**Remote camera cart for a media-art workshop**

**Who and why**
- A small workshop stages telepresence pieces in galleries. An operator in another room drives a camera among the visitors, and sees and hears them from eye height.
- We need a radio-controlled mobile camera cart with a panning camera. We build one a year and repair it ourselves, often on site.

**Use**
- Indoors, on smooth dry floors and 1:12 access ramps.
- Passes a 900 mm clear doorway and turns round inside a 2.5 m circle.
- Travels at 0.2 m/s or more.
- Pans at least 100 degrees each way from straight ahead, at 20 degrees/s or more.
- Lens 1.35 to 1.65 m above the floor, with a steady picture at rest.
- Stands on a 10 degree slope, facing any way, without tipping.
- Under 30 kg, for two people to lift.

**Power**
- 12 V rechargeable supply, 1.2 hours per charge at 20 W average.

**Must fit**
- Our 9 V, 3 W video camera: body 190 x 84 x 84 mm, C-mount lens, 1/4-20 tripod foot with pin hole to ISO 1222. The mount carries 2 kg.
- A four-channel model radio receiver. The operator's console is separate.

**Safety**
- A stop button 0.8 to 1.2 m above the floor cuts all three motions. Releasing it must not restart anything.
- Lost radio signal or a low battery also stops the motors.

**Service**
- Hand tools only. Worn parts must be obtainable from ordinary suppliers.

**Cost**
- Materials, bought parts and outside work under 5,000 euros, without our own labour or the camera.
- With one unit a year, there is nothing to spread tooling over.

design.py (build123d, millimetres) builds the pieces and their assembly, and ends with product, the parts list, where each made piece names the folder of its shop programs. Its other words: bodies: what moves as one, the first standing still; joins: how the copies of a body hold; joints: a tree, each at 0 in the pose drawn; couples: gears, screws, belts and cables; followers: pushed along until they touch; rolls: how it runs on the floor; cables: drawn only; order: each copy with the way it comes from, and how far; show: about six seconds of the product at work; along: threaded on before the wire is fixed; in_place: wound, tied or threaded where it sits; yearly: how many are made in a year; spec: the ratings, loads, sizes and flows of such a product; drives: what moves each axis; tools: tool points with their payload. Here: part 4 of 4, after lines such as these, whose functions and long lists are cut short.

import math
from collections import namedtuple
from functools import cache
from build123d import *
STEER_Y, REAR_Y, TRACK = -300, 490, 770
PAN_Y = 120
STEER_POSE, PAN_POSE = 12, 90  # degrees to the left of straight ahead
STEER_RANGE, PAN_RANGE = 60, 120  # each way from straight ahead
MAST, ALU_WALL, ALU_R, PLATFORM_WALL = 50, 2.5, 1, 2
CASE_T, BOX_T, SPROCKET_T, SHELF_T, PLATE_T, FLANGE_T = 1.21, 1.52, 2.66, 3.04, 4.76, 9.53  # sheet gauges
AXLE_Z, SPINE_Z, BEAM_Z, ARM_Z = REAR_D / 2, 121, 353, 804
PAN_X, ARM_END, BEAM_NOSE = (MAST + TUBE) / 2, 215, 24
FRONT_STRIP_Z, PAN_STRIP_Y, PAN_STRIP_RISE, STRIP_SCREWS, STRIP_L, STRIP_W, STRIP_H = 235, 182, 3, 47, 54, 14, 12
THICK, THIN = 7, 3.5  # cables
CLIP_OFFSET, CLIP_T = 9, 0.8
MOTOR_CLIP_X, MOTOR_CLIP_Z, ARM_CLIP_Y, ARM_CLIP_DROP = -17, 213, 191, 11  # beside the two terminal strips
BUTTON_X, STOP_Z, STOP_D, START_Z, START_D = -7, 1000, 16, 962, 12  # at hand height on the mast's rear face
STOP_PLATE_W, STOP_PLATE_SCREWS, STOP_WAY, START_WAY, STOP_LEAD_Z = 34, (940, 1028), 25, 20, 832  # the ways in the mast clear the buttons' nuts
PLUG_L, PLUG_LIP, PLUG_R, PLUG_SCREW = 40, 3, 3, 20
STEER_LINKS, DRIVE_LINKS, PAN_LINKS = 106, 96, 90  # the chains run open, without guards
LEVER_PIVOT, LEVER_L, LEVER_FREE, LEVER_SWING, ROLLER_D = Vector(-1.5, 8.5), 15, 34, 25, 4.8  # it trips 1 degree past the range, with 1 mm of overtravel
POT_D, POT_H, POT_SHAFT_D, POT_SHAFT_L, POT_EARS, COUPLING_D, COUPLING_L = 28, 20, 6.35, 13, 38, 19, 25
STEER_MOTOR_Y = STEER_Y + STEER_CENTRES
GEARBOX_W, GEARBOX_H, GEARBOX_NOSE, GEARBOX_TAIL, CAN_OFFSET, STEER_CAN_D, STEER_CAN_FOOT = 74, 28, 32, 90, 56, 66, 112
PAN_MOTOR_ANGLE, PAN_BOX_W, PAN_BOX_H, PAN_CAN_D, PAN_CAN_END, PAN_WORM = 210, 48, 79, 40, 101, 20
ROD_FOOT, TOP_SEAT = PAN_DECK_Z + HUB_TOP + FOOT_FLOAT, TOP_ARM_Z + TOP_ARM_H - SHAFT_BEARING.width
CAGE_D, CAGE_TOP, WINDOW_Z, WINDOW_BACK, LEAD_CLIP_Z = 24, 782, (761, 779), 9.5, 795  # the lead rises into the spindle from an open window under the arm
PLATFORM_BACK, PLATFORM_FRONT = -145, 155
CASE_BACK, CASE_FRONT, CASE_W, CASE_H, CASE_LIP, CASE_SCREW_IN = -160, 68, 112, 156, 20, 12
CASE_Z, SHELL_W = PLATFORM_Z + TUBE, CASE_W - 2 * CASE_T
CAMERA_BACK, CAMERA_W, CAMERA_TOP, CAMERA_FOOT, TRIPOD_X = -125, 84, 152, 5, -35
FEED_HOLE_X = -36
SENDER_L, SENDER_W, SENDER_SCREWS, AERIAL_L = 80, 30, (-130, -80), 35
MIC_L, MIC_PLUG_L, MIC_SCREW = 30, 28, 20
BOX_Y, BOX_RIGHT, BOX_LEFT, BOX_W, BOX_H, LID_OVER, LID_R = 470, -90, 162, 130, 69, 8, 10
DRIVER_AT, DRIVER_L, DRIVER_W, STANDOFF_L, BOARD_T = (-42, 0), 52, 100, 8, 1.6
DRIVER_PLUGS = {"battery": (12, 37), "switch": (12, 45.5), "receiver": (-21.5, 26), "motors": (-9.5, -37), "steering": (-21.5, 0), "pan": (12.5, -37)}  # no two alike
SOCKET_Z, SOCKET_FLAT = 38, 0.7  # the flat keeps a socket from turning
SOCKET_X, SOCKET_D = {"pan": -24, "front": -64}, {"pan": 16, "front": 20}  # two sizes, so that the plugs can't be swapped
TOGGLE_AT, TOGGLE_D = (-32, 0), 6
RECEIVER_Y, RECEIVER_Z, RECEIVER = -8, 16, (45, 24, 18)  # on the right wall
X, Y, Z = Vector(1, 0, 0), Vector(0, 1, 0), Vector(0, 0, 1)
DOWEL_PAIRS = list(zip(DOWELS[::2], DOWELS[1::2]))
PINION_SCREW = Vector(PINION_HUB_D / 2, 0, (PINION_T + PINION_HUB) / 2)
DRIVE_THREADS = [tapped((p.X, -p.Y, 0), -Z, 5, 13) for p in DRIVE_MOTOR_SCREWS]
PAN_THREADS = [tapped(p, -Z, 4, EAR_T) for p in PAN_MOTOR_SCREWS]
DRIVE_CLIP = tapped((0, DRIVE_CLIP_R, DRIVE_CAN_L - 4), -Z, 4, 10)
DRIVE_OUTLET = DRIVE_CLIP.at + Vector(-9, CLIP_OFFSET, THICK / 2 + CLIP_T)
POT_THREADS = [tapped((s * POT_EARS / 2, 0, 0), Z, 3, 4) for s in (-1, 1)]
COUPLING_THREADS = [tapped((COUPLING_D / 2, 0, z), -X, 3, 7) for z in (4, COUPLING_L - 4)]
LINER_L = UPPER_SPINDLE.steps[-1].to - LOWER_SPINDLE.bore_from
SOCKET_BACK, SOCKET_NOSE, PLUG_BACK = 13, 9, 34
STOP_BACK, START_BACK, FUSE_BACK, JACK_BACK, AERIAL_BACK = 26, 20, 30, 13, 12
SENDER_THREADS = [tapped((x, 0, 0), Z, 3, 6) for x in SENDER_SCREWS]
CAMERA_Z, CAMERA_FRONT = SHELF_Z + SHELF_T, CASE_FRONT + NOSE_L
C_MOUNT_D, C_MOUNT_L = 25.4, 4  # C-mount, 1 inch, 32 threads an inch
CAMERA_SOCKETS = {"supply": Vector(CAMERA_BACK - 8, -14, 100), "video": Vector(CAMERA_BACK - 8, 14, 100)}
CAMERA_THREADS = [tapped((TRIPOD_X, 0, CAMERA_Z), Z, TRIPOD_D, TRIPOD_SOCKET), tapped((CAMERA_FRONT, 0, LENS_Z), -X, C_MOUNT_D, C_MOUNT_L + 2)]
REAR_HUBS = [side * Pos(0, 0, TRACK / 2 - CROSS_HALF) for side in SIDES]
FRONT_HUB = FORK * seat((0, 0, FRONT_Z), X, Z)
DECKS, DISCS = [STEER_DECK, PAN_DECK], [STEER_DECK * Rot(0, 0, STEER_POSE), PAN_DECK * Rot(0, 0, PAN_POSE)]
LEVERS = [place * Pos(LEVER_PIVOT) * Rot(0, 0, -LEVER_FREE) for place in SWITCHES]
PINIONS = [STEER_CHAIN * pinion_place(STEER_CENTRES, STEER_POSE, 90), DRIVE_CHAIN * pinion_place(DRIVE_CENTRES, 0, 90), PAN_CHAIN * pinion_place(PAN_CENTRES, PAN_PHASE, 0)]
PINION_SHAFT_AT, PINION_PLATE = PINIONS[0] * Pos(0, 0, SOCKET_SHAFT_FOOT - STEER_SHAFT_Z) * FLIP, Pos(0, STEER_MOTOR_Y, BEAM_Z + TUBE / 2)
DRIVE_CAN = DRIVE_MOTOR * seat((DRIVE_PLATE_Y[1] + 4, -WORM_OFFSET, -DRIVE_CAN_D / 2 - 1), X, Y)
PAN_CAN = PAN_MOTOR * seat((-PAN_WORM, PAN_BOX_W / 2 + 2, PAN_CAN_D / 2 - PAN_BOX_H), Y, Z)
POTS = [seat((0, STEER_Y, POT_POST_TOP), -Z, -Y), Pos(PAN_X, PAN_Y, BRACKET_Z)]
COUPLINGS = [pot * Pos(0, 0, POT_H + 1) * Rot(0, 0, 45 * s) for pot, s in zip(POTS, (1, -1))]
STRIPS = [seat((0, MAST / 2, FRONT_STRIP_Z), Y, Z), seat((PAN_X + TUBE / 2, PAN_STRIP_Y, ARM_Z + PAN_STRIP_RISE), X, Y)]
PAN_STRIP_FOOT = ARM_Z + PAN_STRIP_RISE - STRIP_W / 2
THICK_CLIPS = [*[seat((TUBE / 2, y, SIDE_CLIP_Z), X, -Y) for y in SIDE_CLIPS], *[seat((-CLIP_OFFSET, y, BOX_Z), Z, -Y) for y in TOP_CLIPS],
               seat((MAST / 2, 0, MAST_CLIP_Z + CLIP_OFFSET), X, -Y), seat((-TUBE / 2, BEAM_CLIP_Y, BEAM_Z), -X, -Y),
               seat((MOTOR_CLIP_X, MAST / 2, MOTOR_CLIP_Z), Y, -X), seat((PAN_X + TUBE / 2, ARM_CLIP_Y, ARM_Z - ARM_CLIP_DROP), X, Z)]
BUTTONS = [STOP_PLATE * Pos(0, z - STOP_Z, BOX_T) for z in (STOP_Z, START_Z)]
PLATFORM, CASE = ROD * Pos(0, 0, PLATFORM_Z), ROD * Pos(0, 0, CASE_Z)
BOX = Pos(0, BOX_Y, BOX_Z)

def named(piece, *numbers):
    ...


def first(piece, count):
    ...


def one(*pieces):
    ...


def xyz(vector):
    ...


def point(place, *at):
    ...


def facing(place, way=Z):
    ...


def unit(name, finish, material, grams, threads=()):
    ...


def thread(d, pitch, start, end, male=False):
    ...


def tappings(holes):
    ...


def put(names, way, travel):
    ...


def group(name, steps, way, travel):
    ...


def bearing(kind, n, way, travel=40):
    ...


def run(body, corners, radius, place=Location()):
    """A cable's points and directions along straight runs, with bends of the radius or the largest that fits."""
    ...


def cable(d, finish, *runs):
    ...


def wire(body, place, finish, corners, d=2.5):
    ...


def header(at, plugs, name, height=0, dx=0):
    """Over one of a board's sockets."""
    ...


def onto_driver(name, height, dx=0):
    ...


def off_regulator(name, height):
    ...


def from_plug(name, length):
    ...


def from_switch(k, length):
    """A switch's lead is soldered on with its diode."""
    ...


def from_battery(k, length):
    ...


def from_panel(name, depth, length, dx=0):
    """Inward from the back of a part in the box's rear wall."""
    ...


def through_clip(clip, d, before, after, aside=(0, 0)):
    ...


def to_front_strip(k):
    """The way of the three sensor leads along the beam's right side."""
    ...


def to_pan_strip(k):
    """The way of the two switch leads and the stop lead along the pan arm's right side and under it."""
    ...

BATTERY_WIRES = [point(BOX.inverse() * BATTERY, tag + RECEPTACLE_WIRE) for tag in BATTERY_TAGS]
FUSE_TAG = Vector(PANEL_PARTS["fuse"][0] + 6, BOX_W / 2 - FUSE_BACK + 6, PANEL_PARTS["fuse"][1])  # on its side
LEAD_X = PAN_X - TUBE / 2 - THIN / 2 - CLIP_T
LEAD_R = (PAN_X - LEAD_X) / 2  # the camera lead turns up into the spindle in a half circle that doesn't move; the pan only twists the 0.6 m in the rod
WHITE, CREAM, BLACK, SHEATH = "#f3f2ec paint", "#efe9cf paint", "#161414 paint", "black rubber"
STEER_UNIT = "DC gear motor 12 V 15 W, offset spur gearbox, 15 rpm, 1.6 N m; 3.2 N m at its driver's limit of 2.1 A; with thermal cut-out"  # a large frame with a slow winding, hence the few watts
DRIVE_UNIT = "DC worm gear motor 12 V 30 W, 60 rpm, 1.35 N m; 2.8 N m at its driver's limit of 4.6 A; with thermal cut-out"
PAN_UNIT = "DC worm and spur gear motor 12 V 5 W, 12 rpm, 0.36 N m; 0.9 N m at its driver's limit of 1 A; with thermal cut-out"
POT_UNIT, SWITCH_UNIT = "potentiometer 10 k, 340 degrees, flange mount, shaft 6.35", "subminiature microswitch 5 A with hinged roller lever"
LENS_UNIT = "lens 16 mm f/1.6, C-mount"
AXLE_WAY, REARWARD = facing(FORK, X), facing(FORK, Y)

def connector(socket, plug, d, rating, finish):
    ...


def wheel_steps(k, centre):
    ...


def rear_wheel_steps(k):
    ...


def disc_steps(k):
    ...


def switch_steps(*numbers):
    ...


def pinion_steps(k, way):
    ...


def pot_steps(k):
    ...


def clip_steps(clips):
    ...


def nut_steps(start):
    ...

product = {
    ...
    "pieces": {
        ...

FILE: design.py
        "Steering motor shaft": unit(STEER_UNIT, "steel", "steel", 24),
        "Drive gearbox": unit(DRIVE_UNIT, "#8b8a6c paint", "aluminium", 480, tappings(DRIVE_THREADS)), "Drive motor": unit(DRIVE_UNIT, CREAM, "steel", 620, tappings([DRIVE_CLIP])),
        "Drive motor shaft": unit(DRIVE_UNIT, "steel", "steel", 33),
        "Pan gearbox": unit(PAN_UNIT, "#aeb08e paint", "aluminium", 280, tappings(PAN_THREADS)), "Pan motor": unit(PAN_UNIT, WHITE, "steel", 240),
        "Pan motor shaft": unit(PAN_UNIT, "steel", "steel", 27),
        "Small sprocket": unit("sprocket ANSI 25, 25 teeth, finished bore 10", "zinc steel", "steel", 70, [thread(5, 0.8, PINION_SCREW, PINION_SCREW - X * 7)]),
        **{f"{name} chain": unit(f"roller chain ANSI 25, {links} links", "#2c281c paint", "steel", round(0.9 * links))
           for name, links in (("Steering", STEER_LINKS), ("Drive", DRIVE_LINKS), ("Pan", PAN_LINKS))},
        "Potentiometer": unit(POT_UNIT, "#d9cfb4 paint", "aluminium", 26, tappings(POT_THREADS)), "Potentiometer shaft": unit(POT_UNIT, "steel", "stainless steel", 6),
        "Coupling": unit("flexible beam coupling 19 x 25, bores 6.35", "aluminium", "aluminium", 15, [thread(3, 0.5, h.at, h.at - X * 6.3) for h in COUPLING_THREADS]),
        "Limit switch": unit(SWITCH_UNIT, "black plastic", "PBT", 2), "Switch lever": unit(SWITCH_UNIT, "steel", "stainless steel", 0.3),
        "Bypass diode": unit("rectifier diode 1N5401, 3 A", "black plastic", "copper", 1.1),
        "Terminal strip": unit("plug-in terminal strip, 11 poles, 8 A, with a coded plug for each lead", "black plastic", "PA6", 16),
        "Cable clip": unit("P-clip 7 mm", "white plastic", "PA6", 1), "Lead clip": unit("P-clip 3.5 mm", "white plastic", "PA6", 0.6),
        "Head grommet": unit("grommet for a 10 mm hole, 3.2 mm grip", "black rubber", "rubber", 0.5),
        "Lead grommet": unit("split cable grommet for a 10 mm hole, 3.2 mm grip, 3.5 mm cable", "black rubber", "rubber", 0.7),
        "Mast grommet": unit(f"split cable grommet for a 10 mm hole, {ALU_WALL} mm grip, 3.5 mm cable", "black rubber", "rubber", 0.7),
        "Liner": unit(f"cable bush, nylon tube 10 x 8 x {LINER_L:.0f}", "white plastic", "PA6", 18),
        "Camera": unit("vidicon video camera 9 V 3 W, C-mount, 1/4-20 foot", BLACK, "aluminium", 880, tappings(CAMERA_THREADS)),
        "Lens": unit(LENS_UNIT, "#241812 paint", "aluminium", 100, [thread(C_MOUNT_D, 0.794, Z * 0, Z * -C_MOUNT_L, True)]), "Lens glass": unit(LENS_UNIT, "clear", "glass", 20),
        "Microphone": unit("electret microphone 14 mm in a metal sleeve", "black anodised aluminium", "aluminium", 10),
        "Video transmitter": unit("video and sound transmitter 12 V 1.5 W with stub aerial", BLACK, "aluminium", 85, tappings(SENDER_THREADS)),
        "Battery": unit("sealed lead battery 12 V 7 Ah", "dark grey plastic", "ABS", 2400),
        "Battery receptacle": unit("insulated flag receptacle 4.8 x 0.8, a spring clip on its tab", "blue plastic", "brass", 1),
        "Receiver": unit("radio control receiver, 4 channels, 5 V 0.2 W", "black plastic", "ABS", 28),
        "Aerial": unit("stub aerial with M8 x 1 bulkhead", "black rubber", "brass", 14, [thread(8, 1, Z * 0, Z * -8, True)]),
        "Stop button": unit("latching emergency stop button 16 mm, 1 NC, 3 A", "red plastic", "PA6", 20, [thread(STOP_D, 1, Z * 0, Z * -10, True)]),
        "Start button": unit("shrouded push button 12 mm, 1 NO, 3 A", "green plastic", "PA6", 6, [thread(START_D, 1, Z * 0, Z * -8, True)]),
        "Main switch": unit("miniature toggle switch, 1 pole, 5 A, M6 x 0.75 bush", "nickel", "PA6", 6, [thread(TOGGLE_D, 0.75, Z * -SHELF_T, Z * 5, True)]),
        "Fuse holder": unit("panel fuse holder with 10 A fuse", "black plastic", "PA6", 12, [thread(16, 1, Z * 0, Z * -10, True)]),
        **connector("Socket", "Pan plug", SOCKET_D["pan"], "9 poles, 5 A", "white plastic"), **connector("Front socket", "Front plug", SOCKET_D["front"], "7 poles, 10 A", "black plastic")},
    "bodies": {
        "frame": one("Cross member", "Spine", "Mast"),
        "fork": [*one("Steering shaft", "Key", "Steering washer", "Steering nut", "Crown", "Crown pin", "Crown shim", "Motor leg", "Fork leg", "Front axle", "Drive motor plate", "Drive gearbox",
                      "Drive motor", "Drive chain", "Inner spacer", "Sprocket hub", "Large sprocket", "Limit cam", "Hub set screw", "Coupling", "Potentiometer shaft"),
                 *first("Crown screw", 4), *first("Fork spacer", 2), *first("Gearbox screw", 3), *first("Hub screw", 4), *first("Stop screw", 2), *first("Stop nut", 2),
                 *first("Coupling set screw", 2), *first("Steering bearing inner", 2), *named("Wheel bearing inner", 5, 6), "Hub spacer-3", *named("Axle washer", 3, 4),
                 *named("Axle nut", 3, 4), *named("Motor washer", 5, 6), *named("Motor screw", 5, 6), "Cable clip-9", "Clip screw-10"],
        "front wheel": [*one("Front wheel", "Front tyre", "Sprocket carrier", "Wheel sprocket"), *first("Carrier screw", 4), *named("Wheel bearing outer", 5, 6)],
        "left wheel": ["Rear wheel-1", "Rear tyre-1", *named("Wheel bearing outer", 1, 2)],
        "right wheel": ["Rear wheel-2", "Rear tyre-2", *named("Wheel bearing outer", 3, 4)],
        **{f"{name.lower()} pinion": [f"{name} motor shaft-1", f"Small sprocket-{n}", f"Sprocket set screw-{n}", *more]
           for n, (name, more) in enumerate((("Steering", one("Pinion shaft", "Pinion shaft screw", "Pinion bearing inner")), ("Drive", []), ("Pan", [])), 1)},
        "head": [*one("Lower spindle", "Pan rod", "Upper spindle", "Liner", "Head grommet", "Lead grommet", "Platform", "Microphone holder", "Microphone", "Thumb screw",
                      "Video transmitter", "Holder screw", "Head chassis", "Head hood", "Camera shelf", "Camera", "Tripod screw", "Tripod washer", "Tripod pin", "Lens", "Lens glass", "Regulator board"),
                 *[f"{piece}-2" for piece in ("Sprocket hub", "Large sprocket", "Limit cam", "Hub set screw", "Coupling", "Potentiometer shaft")],
                 *[name for piece in ("Stop screw", "Stop nut", "Coupling set screw") for name in named(piece, 3, 4)],
                 *[name for piece in ("Hub screw", "Standoff", "Board screw") for name in named(piece, 5, 6, 7, 8)],
                 *first("Rod pin", 4), *first("Platform sleeve", 4), *first("Platform screw", 4), *first("Transmitter screw", 2), *first("Side panel", 2),
                 *first("Clinch nut", 12), *first("Case screw", 12), *first("Pillar", 4), *named("Pillar screw", *range(3, 11)), *first("Shaft bearing inner", 2)],
        **{f"lever {n}": [f"Switch lever-{n}"] for n in (1, 2, 3, 4)}},
    "joins": [
        ["Spine-1", "Cross member-1", "weld"], ["Spine cap-1", "Spine-1", "weld"], ["Head tube-1", "Steering beam-1", "weld"],
        ["Flange-1", "Spine-1", "weld"], ["Flange-2", "Steering beam-1", "weld"], ["Steering motor plate-1", "Steering beam-1", "weld"],  # TIG, with the arc on the thicker piece
        *[[f"Outrigger arm-{n}", "Steering beam-1", "weld"] for n in (1, 2)], *[[f"Outrigger leg-{n}", f"Outrigger arm-{n}", "weld"] for n in (1, 2)],
        *[[f"Wheel bearing outer-{n}", wheel, "press"] for n, wheel in enumerate(["Rear wheel-1"] * 2 + ["Rear wheel-2"] * 2 + ["Front wheel-1"] * 2, 1)],
        *[[f"Steering bearing outer-{n}", "Head tube-1", "press"] for n in (1, 2)], ["Pinion bearing outer-1", "Pinion plate-1", "press"],
        ["Shaft bearing outer-1", "Foot housing-1", "press"], ["Shaft bearing inner-2", "Upper spindle-1", "press"],
        ["Shaft bearing outer-2", "Top arm-1", "clamp"],  # by the pinch screw, which is tightened with the rod in line
        *[[pin, "Mast-1", "press"] for kind in ("Dowel", "Diamond pin") for pin in first(kind, len(DOWEL_PAIRS))],
        ["Crown pin-1", "Crown-1", "press"], ["Crown pin-1", "Steering shaft-1", "press"], ["Tripod pin-1", "Camera shelf-1", "press"],
        *[[f"Bypass diode-{n}", f"Limit switch-{n}", "solder"] for n in (1, 2, 3, 4)], *[[f"Battery receptacle-{n}", "Battery-1", "clamp"] for n in (1, 2)],
        *[[f"Rod pin-{n}", piece, "press"] for n in (1, 2, 3, 4) for piece in one("Pan rod", "Lower spindle" if n < 3 else "Upper spindle")],
        *[[f"Clinch nut-{n}", sheet, "press"] for n, sheet in enumerate(["Head chassis-1"] * 6 + ["Head hood-1"] * 6 + ["Rear box-1"] * 6, 1)],
        *[[f"Rivet nut-{n}", tube, "crimp"] for n, tube in enumerate(one(*["Spine"] * 4, "Mast", "Steering beam", "Mast", *["Pan arm"] * 2, *["Mast"] * 4, *["Steering beam"] * 2), 1)],
        *[[f"Beam rivet nut-{n}", "Steering beam-1", "crimp"] for n in (1, 2)],
        *[[f"Standoff-{n}", "Rear box-1" if n < 5 else "Head chassis-1", "press"] for n in range(1, 9)],
        ["Mast cap-1", "Mast-1", "press"], ["Arm cap-1", "Pan arm-1", "press"], ["Arm cap-2", "Pan arm-1", "press"],
        *[[f"Outrigger cap-{n + more}", f"Outrigger {tube}-{n}", "press"] for tube, more in (("arm", 0), ("leg", 2)) for n in (1, 2)],
        ["Liner-1", "Upper spindle-1", "glue"],
        ["Receiver-1", "Rear box-1", "glue"], ["Battery pad-1", "Box lid-1", "glue"]],  # these two by double-sided tape
    "joints": [
        {"name": "steer", "type": "hinge", "on": "frame", "moves": "fork", "at": [0, STEER_Y, BEAM_Z], "axis": [0, 0, 1], "range": [-STEER_RANGE - STEER_POSE, STEER_RANGE - STEER_POSE]},
        {"name": "drive", "type": "hinge", "on": "fork", "moves": "front wheel", "at": xyz(FRONT_HUB.position), "axis": xyz(AXLE_WAY)},
        {"name": "pan", "type": "hinge", "on": "frame", "moves": "head", "at": [PAN_X, PAN_Y, TOP_SEAT], "axis": [0, 0, 1], "range": [-PAN_RANGE - PAN_POSE, PAN_RANGE - PAN_POSE]},
        *[{"name": body, "type": "hinge", "on": "frame", "moves": body, "at": xyz(hub.position), "axis": [1, 0, 0]} for body, hub in zip(("left wheel", "right wheel"), REAR_HUBS)],
        *[{"name": f"{name} pinion", "type": "hinge", "on": on, "moves": f"{name} pinion", "at": xyz(place.position), "axis": xyz(facing(place))}
          for name, on, place in zip(("steering", "drive", "pan"), ("frame", "fork", "frame"), PINIONS)],
        *[{"name": f"lever {n}", "type": "hinge", "on": "frame", "moves": f"lever {n}", "at": xyz(place.position), "axis": xyz(facing(place)),
           "range": [0, LEVER_SWING]} for n, place in enumerate(LEVERS, 1)]],
    "couples": [
        {"follows": "steering pinion", "drive": "steer", "between": ["Small sprocket-1", "Large sprocket-1"], "belt": "Steering chain-1"},
        {"follows": "drive pinion", "drive": "drive", "between": ["Small sprocket-2", "Wheel sprocket-1"], "belt": "Drive chain-1"},
        {"follows": "pan pinion", "drive": "pan", "between": ["Small sprocket-3", "Large sprocket-2"], "belt": "Pan chain-1"}],
    "followers": [{"joint": f"lever {n}", "between": [f"Switch lever-{n}", f"Limit cam-{(n + 1) // 2}"], "toward": -1} for n in (1, 2, 3, 4)],
    "drives": [
        {"joint": "steer", "by": one("Steering gearbox", "Steering motor shaft"), "rated": 4.5, "peak": 9, "speed": 30},  # each rating is the gear motor's times three, less the chain's loss
        {"joint": "drive", "by": one("Drive gearbox", "Drive motor shaft"), "rated": 3.8, "peak": 8, "speed": 120},
        {"joint": "pan", "by": one("Pan gearbox", "Pan motor shaft"), "rated": 1, "peak": 2.5, "speed": 24}],
    "tools": [{"on": "Camera shelf-1", "at": xyz(point(CASE, TRIPOD_X, 0, CAMERA_Z)), "payload_kg": 2}],
    "rolls": {"along": [0, -1, 0], "wheels": [["drive", "Front tyre-1"], ["left wheel", "Rear tyre-1"], ["right wheel", "Rear tyre-2"]], "driven_by": "drive"},
    # Rails
    #   12 V battery: through the 10 A fuse to J1 of the driver board; 8.3 A at the most, 1.7 A on average. The jack charges it through the fuse.
    #   12 V switched: from the battery rail through J2 and the main switch, 0.6 A, for the regulator and, through fuse F1, the head and the stop loop. Without it both relays are open.
    #   12 V armed: from F1 by the pan cable through the stop button, then the start button or relay K2, which holds itself; 50 mA. After a stop or a broken lead it stays off until start is pressed.
    #   12 V motors: from the battery rail through relay K1, 10 A, whose coil hangs on the armed rail; 7.7 A, the sum of the three drivers' limits.
    #     The controller sees the armed rail, closes K1 only with the sticks at rest, and opens it if the radio is silent or the battery falls under 11 V.
    #   5 V logic: regulator U1 on the driver board, 60 mA, for the controller, the receiver and both potentiometers.
    #   9 V camera: regulator U1 on the board in the head, 0.35 A; the transmitter takes the filtered 12 V there, 0.13 A, and feeds the microphone.
    #   The controller's firmware is not part of this design
    # Loads: each bridge has dead time, and takes its gate supply from the motor rail
    #   Drive motor, held to 4.6 A by shunt R7, its amplifier U6 and the controller: gate driver U3 and Q2 to Q5, J4, front cable, front terminal strip, drive loop. Shorted by its bridge, it brakes.
    #   Steering motor, held to 2.1 A by shunt R8, its amplifier U7 and the controller: gate driver U4 and Q6 to Q9, J4, front cable, front terminal strip, both limit switches in series, each with its bypass diode, steering loop.
    #   Pan motor, limited to 1 A by its bridge chip U5: J6, pan cable, pan terminal strip, both limit switches in series, each with its bypass diode, motor lead.
    #   Potentiometers: two analogue inputs of U2, by J5 and J6 and the same cables and strips. Receiver: three pulse inputs of U2, by J3.
    #   Stop and start buttons: J6, pan cable, pan terminal strip, stop lead.
    #   Camera, transmitter: J6, pan cable, pan terminal strip, camera lead, which is pushed down the straight liner with its plug on; 75 ohm coaxial cable from the camera to the transmitter.
    "cables": [  # each is drawn as one sheath, without its cores and without the keyed plugs at the boards
        cable(THICK, SHEATH, run("frame", [*from_plug("pan", 34), (62, 372, 158), (44, 322, 76), *through_clip(THICK_CLIPS[1], THICK, -36, 22), (26, 158, 107),
                                           *through_clip(THICK_CLIPS[0], THICK, -22, 16), (36, 16, 118), (36, 36, 213), (40, 56, 297), (52, 112, 400), (66, 180, 545), (66, 152, 725),
                                           *through_clip(THICK_CLIPS[7], THICK, -22, -6)], 300),
              run("frame", through_clip(THICK_CLIPS[7], THICK, 0, PAN_STRIP_FOOT - ARM_Z + ARM_CLIP_DROP), 0)),
        cable(THICK, SHEATH, run("frame", [*from_plug("front", 40), *through_clip(THICK_CLIPS[3], THICK, -28, 205), (0, 65, FRONT_STRIP_Z - 9), (0, MAST / 2 + STRIP_H, FRONT_STRIP_Z - 9)], 26)),
        cable(THICK, SHEATH, run("frame", [(0, MAST / 2 + STRIP_H, FRONT_STRIP_Z + 9), (0, 70, FRONT_STRIP_Z + 9), *through_clip(THICK_CLIPS[4], THICK, -55, 29), (59, -63, 140)], 28),
              run("fork", [DRIVE_OUTLET + X * 155, DRIVE_OUTLET], 0, DRIVE_CAN)),
        cable(THICK, SHEATH, run("frame", [(0, STEER_MOTOR_Y + CAN_OFFSET, STEER_CAN_FOOT), (0, STEER_MOTOR_Y + CAN_OFFSET, 66), (-57, -104, 66), (-55, -100, MOTOR_CLIP_Z + CLIP_OFFSET),
                                           *through_clip(THICK_CLIPS[6], THICK, 40, MOTOR_CLIP_X + STRIP_W / 2)], 30)),
        cable(3, "grey rubber", run("frame", [point(POTS[0], 0, POT_D / 2 + 4, POT_H / 2), point(POTS[0], 0, 31, POT_H / 2), (-26, -205, 477), (-26, -205, 361),
                                              *to_front_strip(0)], 12)),
        cable(3, "grey rubber", run("frame", [*from_switch(0, 14), (-70, -272, 360), (-34, -235, 360), *to_front_strip(2)], 12)),
        cable(3, "grey rubber", run("frame", [*from_switch(1, 14), (70, -240, 379), (34, -183, 377), (-34, -183, 377), *to_front_strip(1)], 12)),
        cable(3, "grey rubber", run("frame", [point(PAN_CAN, PAN_CAN_D / 2, 0, 58), point(PAN_CAN, 32, 0, 58), (71, PAN_STRIP_Y + STRIP_L / 2, ARM_Z + PAN_STRIP_RISE)], 10)),
        cable(3, "grey rubber", run("frame", [point(POTS[1], 0, POT_D / 2 + 4, POT_H / 2), point(POTS[1], 0, 32, POT_H / 2), (62, 150, 765), (71, PAN_STRIP_Y - 17.5, 778),
                                              (71, PAN_STRIP_Y - 17.5, PAN_STRIP_FOOT)], 12)),
        cable(3, "grey rubber", run("frame", [*from_switch(2, 12), (62, 38, 842), (22, 38, 842), (18.5, 56, 820), *to_pan_strip(0)], 10)),
        cable(3, "grey rubber", run("frame", [*from_switch(3, 14), (3, 62, 816.8), *to_pan_strip(1)], 10)),
        cable(3, "grey rubber", run("frame", [point(BUTTONS[1], 0, -2, -START_BACK), (BUTTON_X, -8, START_Z - 2), (BUTTON_X, -8, STOP_LEAD_Z), (BUTTON_X, 42, STOP_LEAD_Z),
                                              (-4, 56, 811), (18.5, 72, 811), *to_pan_strip(2)], 10)),
        wire("frame", BUTTONS[1], "yellow rubber", [(0, 2, -START_BACK), (0, 2, -38), (0, STOP_Z - START_Z, -38), (0, STOP_Z - START_Z, -STOP_BACK)]),
        cable(THIN, SHEATH, run("frame", [(71, 176, PAN_STRIP_FOOT + STRIP_W), (71, 176, 828), (LEAD_X, 176, 828), (LEAD_X, PAN_Y, 828),
                                          (LEAD_X, PAN_Y, WINDOW_Z[0] + 5), (LEAD_X + LEAD_R, PAN_Y, WINDOW_Z[0] + 5)], LEAD_R),
              run("head", [(PAN_X, PAN_Y, WINDOW_Z[0] + 5 + LEAD_R), point(CASE, 0, 0, 36), *[point(CASE, *p) for p in off_regulator("supply", 36)[::-1]]], 12)),
        wire("head", CASE, SHEATH, [*off_regulator("camera", 40), (-150, -14, 40), CAMERA_SOCKETS["supply"] - X * 17, CAMERA_SOCKETS["supply"]], 3),
        wire("head", CASE, "red rubber", [*off_regulator("transmitter", 30), (FEED_HOLE_X, -1.8, 30), (FEED_HOLE_X, -1.8, -20), (PLATFORM_BACK + SENDER_L, -1.8, -20)]),
        wire("head", CASE, SHEATH, [CAMERA_SOCKETS["video"], CAMERA_SOCKETS["video"] - X * 17, (-150, 14, 48), (FEED_HOLE_X, 1.8, 48),
                                    (FEED_HOLE_X, 1.8, -20), (PLATFORM_BACK + SENDER_L, 1.8, -20)], 3),
        *[wire("head", PLATFORM, finish, [(PLATFORM_FRONT + PLUG_LIP - MIC_L, y * 0.6, 20), (100, y, 20), (40, y, 12), (PLATFORM_BACK + SENDER_L, y, 12)], 2)
          for finish, y in (("grey rubber", 5), (SHEATH, -5))],
        wire("frame", BOX, "red rubber", [*from_battery(0, 8), BATTERY_WIRES[0] + Vector(-8, 8, 18.5), (-19.5, 24, 44), *from_panel("fuse", FUSE_BACK, 11)[::-1]]),
        wire("frame", BOX, "red rubber", [FUSE_TAG - Y * 4, *onto_driver("battery", FUSE_TAG.Z, -2)]),
        wire("frame", BOX, SHEATH, [*from_battery(1, 12), (10, 39, 34), *onto_driver("battery", 34, 2)]),
        *[wire("frame", BOX, "red rubber", [(TOGGLE_AT[0], y, BOX_H - 15), (TOGGLE_AT[0], y, z + 3), (-42, -24, z), (-56, -24, z), (-56, 45.5, z), *onto_driver("switch", z, dx)], 2)
          for y, z, dx in ((0, 32.5, 1.25), (4.2, 29, -1.25))],  # with slack to lay the lid aside
        wire("frame", BOX, "red rubber", [*from_panel("jack", JACK_BACK, 8, -2), FUSE_TAG + Y * 3], 2),
        wire("frame", BOX, SHEATH, [*from_panel("jack", JACK_BACK, 12, 2), Vector(header(DRIVER_AT, DRIVER_PLUGS, "battery", 0, 3)) + Y * 2.6], 2),
        wire("frame", BOX, "grey rubber", [(-79, RECEIVER_Y + 16, RECEIVER_Z + RECEIVER[1] / 2), (-79, RECEIVER_Y + 16, 39), *onto_driver("receiver", 39)]),
        wire("frame", BOX, SHEATH, [*from_panel("aerial", AERIAL_BACK, 10), (-70, 32, 46), (-70, 14, 46), (-79, RECEIVER_Y - 12, 46), (-79, RECEIVER_Y - 12, RECEIVER_Z + RECEIVER[1] / 2)], 2),
        *[wire("frame", BOX, "grey rubber", [(SOCKET_X[socket] + dx, SOCKET_BACK - BOX_W / 2, SOCKET_Z), (SOCKET_X[socket] + dx, DRIVER_PLUGS[plug][1], SOCKET_Z),
                                             header(DRIVER_AT, DRIVER_PLUGS, plug)], 3)
          for socket, plug, dx in (("pan", "pan", 0), ("front", "motors", 3), ("front", "steering", -2))]],
    "order": [
        {"put": one("Cross member")}, put("Spine-1", Z, 40), put("Spine cap-1", Y, 10), put("Flange-1", -Y, 20),
        *rear_wheel_steps(0), *rear_wheel_steps(1),
        *group("mast", [{"put": one("Mast")}, *[put([f"Dowel-{n}", f"Diamond pin-{n}"], way, 12) for n, ((_, way), _) in enumerate(DOWEL_PAIRS, 1)]], -Y, 30),
        put(named("Crush sleeve", 1, 2), -Y, 55), put(named("Mast washer", 1, 2), -Y, 10), put(named("Mast bolt", 1, 2), -Y, 70),
        *group("beam", [{"put": one("Steering beam")}, put("Flange-2", Y, 20), put("Steering motor plate-1", -Z, 20), put("Head tube-1", Z, 50),
                         put("Outrigger arm-1", X, 20), put("Outrigger arm-2", -X, 20), put(first("Outrigger leg", 2), -Z, 20),
                         put("Outrigger cap-1", X, 12), put("Outrigger cap-2", -X, 12), put(named("Outrigger cap", 3, 4), -Z, 12)], -Y, 30),
        put(named("Crush sleeve", 3, 4), Y, 55), put(named("Mast washer", 3, 4), Y, 10), put(named("Mast bolt", 3, 4), Y, 70),
        bearing("Steering", 2, -Z), put("Inner spacer-1", Z, 45), bearing("Steering", 1, Z), put(first("Beam rivet nut", 2) + named("Rivet nut", 14, 15), Z, 20),
        put("Switch plate-1", Z, 20), put("Switch plate screw-1", Z, 25), put("Stop post-1", Z, 15), put("Stop post screw-1", Z, 30), *switch_steps(1, 2),
        {"group": "steering motor", "steps": [{"put": one("Steering gearbox", "Steering motor", "Steering motor shaft")}, put("Pinion shaft-1", Z, 30),
                                              put("Pinion shaft screw-1", facing(PINION_SHAFT_AT, X), 10)]}, {"put": ["@steering motor"], "path": [[0, 0, -85], [120, 0, 0]]},
        put(first("Motor washer", 4), Z, 60), put(first("Motor screw", 4), Z, 70), *group("pinion plate", [{"put": one("Pinion plate")}, bearing("Pinion", 1, Z)], Z, 40),
        put(named("Slot washer", 4, 5), Z, 20), put(first("Pinion plate screw", 2), Z, 30), *pinion_steps(0, Z),
        *group("fork", [
            {"put": one("Crown")}, put("Steering shaft-1", -Z, 160), put("Crown pin-1", -REARWARD, 50), put("Crown shim-1", Z, 130),
            put("Motor leg-1", AXLE_WAY, 20), put(named("Crown screw", 1, 2), AXLE_WAY, 40),
            *group("drive motor", [{"put": one("Drive gearbox", "Drive motor", "Drive motor shaft")}, put("Drive motor plate-1", -AXLE_WAY, 50),
                                   put(first("Gearbox screw", 3), -AXLE_WAY, 50), put("Cable clip-9", REARWARD, 15), put("Clip screw-10", REARWARD, 15)], AXLE_WAY, 50),
            put(named("Motor washer", 5, 6), AXLE_WAY, 50), put(named("Motor screw", 5, 6), AXLE_WAY, 60), *pinion_steps(1, -AXLE_WAY),
            put("Front axle-1", AXLE_WAY, 170), put("Axle washer-3", AXLE_WAY, 25), put("Axle nut-3", AXLE_WAY, 25), put("Fork spacer-1", -AXLE_WAY, 150),
            *group("front wheel", [*wheel_steps(2, one("Front wheel", "Front tyre")), put("Sprocket carrier-1", AXLE_WAY, 20), put("Wheel sprocket-1", AXLE_WAY, 20),
                                   put(first("Carrier screw", 4), AXLE_WAY, 35)], -AXLE_WAY, 140),
            {"put": one("Drive chain"), "in_place": "wound"}, put("Fork spacer-2", -AXLE_WAY, 75), put("Fork leg-1", -AXLE_WAY, 45), put(named("Crown screw", 3, 4), -AXLE_WAY, 40),
            put("Axle washer-4", -AXLE_WAY, 25), put("Axle nut-4", -AXLE_WAY, 25)], -Z, 130),
        put("Key-1", REARWARD, 10), *group("steering sprocket", disc_steps(0), Z, 95), put("Steering washer-1", Z, 55), put("Steering nut-1", Z, 55),
        put("Hub set screw-1", facing(DISCS[0], Y), 15), {"put": one("Steering chain"), "in_place": "wound"},
        put("Pot post-1", Z, 40), put(first("Post screw", 2), -Z, 60),
        *group("steering sensor", [{"put": one("Pot arm")}, *pot_steps(0)], Z, 30), put(first("Pot arm screw", 2), Z, 20), put("Coupling set screw-2", facing(COUPLINGS[0], X), 12),
        put("Pan arm-1", X, 20), put(first("Arm sleeve", 2), X, 45), put(first("Mast sleeve", 2), -X, 55),
        put(first("Arm washer", 2), X, 10), put(first("Arm bolt", 2), X, 105), put(first("Arm nut", 2), -X, 20),
        put("Arm cap-1", -Y, 12), put("Arm cap-2", Y, 12),
        *group("foot housing", [{"put": one("Foot housing")}, bearing("Shaft", 1, -Z)], Z, 20),
        put("Pan plate-1", Z, 20), put("Stop post-2", Z, 15), put(one("Stop post bolt", "Housing bolt"), Z, 80), put(first("Housing sleeve", 2), -Z, 55),
        put(first("Housing washer", 2), -Z, 15), put(first("Housing nut", 2), -Z, 15),
        *switch_steps(3, 4), put(one("Pan gearbox", "Pan motor", "Pan motor shaft"), -Z, 60),
        *pinion_steps(2, Z), put("Lower spindle-1", -Z, 120), *group("pan sprocket", disc_steps(1), Z, 70), put("Hub set screw-2", facing(DISCS[1], Y), 15),
        {"put": one("Pan chain"), "in_place": "wound"}, put(first("Slot washer", 3), Z, 30), put(first("Pan motor screw", 3), Z, 30),
        put(named("Rivet nut", 10, 11, 12, 13), Y, 15), *group("pan sensor", [{"put": one("Pot bracket")}, *pot_steps(1)], -Z, 30),
        put(first("Bracket screw", 2), Y, 20), put("Mast grommet-1", Y, 12),
        *group("buttons", [{"put": one("Stop plate")}, put(one("Stop button", "Start button"), Y, 35), put(["Panel nut-3", "Button nut-1"], -Y, 30)], Y, 35),
        put(first("Stop plate screw", 2), Y, 15), put("Mast cap-1", Z, 15),
        put("Top arm-1", X, 15), put(named("Mast sleeve", 3, 4), -X, 55), put(named("Arm washer", 3, 4), -X, 10), put(first("Top arm bolt", 2), -X, 75),
        *group("rod", [{"put": one("Upper spindle")}, bearing("Shaft", 2, -Z, 60), put("Pan rod-1", -Z, 50), put("Rod pin-3", -Y, 12), put("Rod pin-4", Y, 12)], Z, 480),
        put("Pinch screw-1", X, 40), put("Rod pin-1", -Y, 12), put("Rod pin-2", Y, 12), put("Coupling set screw-4", facing(COUPLINGS[1], X), 12), put("Liner-1", Z, 580),
        *group("rear box", [
            {"put": one("Rear box")}, put(first("Standoff", 4), -Z, 15), put(named("Clinch nut", *range(13, 19)), -Z, 8),
            put(first("Battery fence", 3), Z, 70), put(first("Fence screw", 6), Z, 70), put("Receiver-1", Z, 70),
            put(one("Socket", "Front socket"), -Y, 20), put(one("Panel nut", "Socket nut"), Y, 16), put(one("Charging jack", "Aerial"), Y, 40), put(first("Jack nut", 2), -Y, 16),
            put("Driver board-1", Z, 70), put(first("Board screw", 4), Z, 70), put("Fuse holder-1", Y, 40), put("Panel nut-2", -Y, 35),
            *group("battery", [{"put": one("Battery")}, put(first("Battery receptacle", 2), Y, 10)], Z, 70)], Z, 30),
        put(first("Box spacer", 2), Y, 60), put(first("Box bolt", 2), -Z, 80), put(first("Lid pillar", 2), Z, 70),
        *group("box lid", [{"put": one("Box lid")}, put("Main switch-1", -Z, 25), put("Switch nut-1", Z, 20), put("Battery pad-1", -Z, 10)], Z, 30), put(first("Pillar screw", 2), Z, 20),
        *group("platform", [
            {"put": one("Platform")}, put("Video transmitter-1", -X, 90), put(first("Transmitter screw", 2), -Z, 12),
            put("Microphone holder-1", X, 30), put("Holder screw-1", -Z, 12), put("Microphone-1", X, 40), put("Thumb screw-1", -Y, 20)], Z, 20),
        put(first("Platform sleeve", 4), Z, 45),
        *group("chassis", [{"put": one("Head chassis")}, *nut_steps(1), put(named("Standoff", 5, 6, 7, 8), -Z, 15)], Z, 20),
        put(first("Platform screw", 4), Z, 55), put(one("Head grommet", "Lead grommet"), Z, 12), put("Regulator board-1", Z, 30), put(named("Board screw", 5, 6, 7, 8), Z, 15),
        *group("camera", [{"put": one("Camera shelf")}, put(first("Pillar", 4), -Z, 15), put(named("Pillar screw", 3, 4, 5, 6), Z, 20),
                          put("Tripod pin-1", Z, 12), put("Camera-1", Z, 15), put("Tripod washer-1", -Z, 10), put("Tripod screw-1", -Z, 15)], Z, 160),
        put(named("Pillar screw", 7, 8, 9, 10), -Z, 20),
        {"group": "hood", "steps": [{"put": one("Head hood")}, *nut_steps(7)]}, {"put": ["@hood"], "path": [[15, 0, 0], [0, 0, 170]]},
        put(named("Case screw", 5, 6), X, 12), put(named("Case screw", 11, 12), -X, 12), put(one("Lens", "Lens glass"), X, 15),
        put("Side panel-1", -Y, 10), put(named("Case screw", 1, 2, 9, 10), -Y, 12), put("Side panel-2", Y, 10), put(named("Case screw", 3, 4, 7, 8), Y, 12),
        *[step for n, strip in enumerate(STRIPS, 1) for step in (put(f"Terminal strip-{n}", facing(strip), 15), put(named("Strip screw", 2 * n - 1, 2 * n), facing(strip), 15))],
        *clip_steps(first("Cable clip", len(THICK_CLIPS)) + one("Lead clip")), put(one("Pan plug", "Front plug"), -Y, 15)],
    "show": [
        {"move": {"steer": -STEER_POSE, "pan": -PAN_POSE}, "seconds": 1.2},
        {"move": {"drive": 360}, "seconds": 1.8},
        {"move": {"pan": -200, "steer": -65}, "seconds": 1.4},
        {"move": {"pan": 20, "steer": 40}, "seconds": 1.8},
        {"move": {"pan": 0, "steer": 0}, "seconds": 0.8}],
    "spec": {"grams": 27000,
             "size": [None, None, CASE_Z + CASE_H], "volts": 12, "watts": 20, "run_hours": 1.2}}
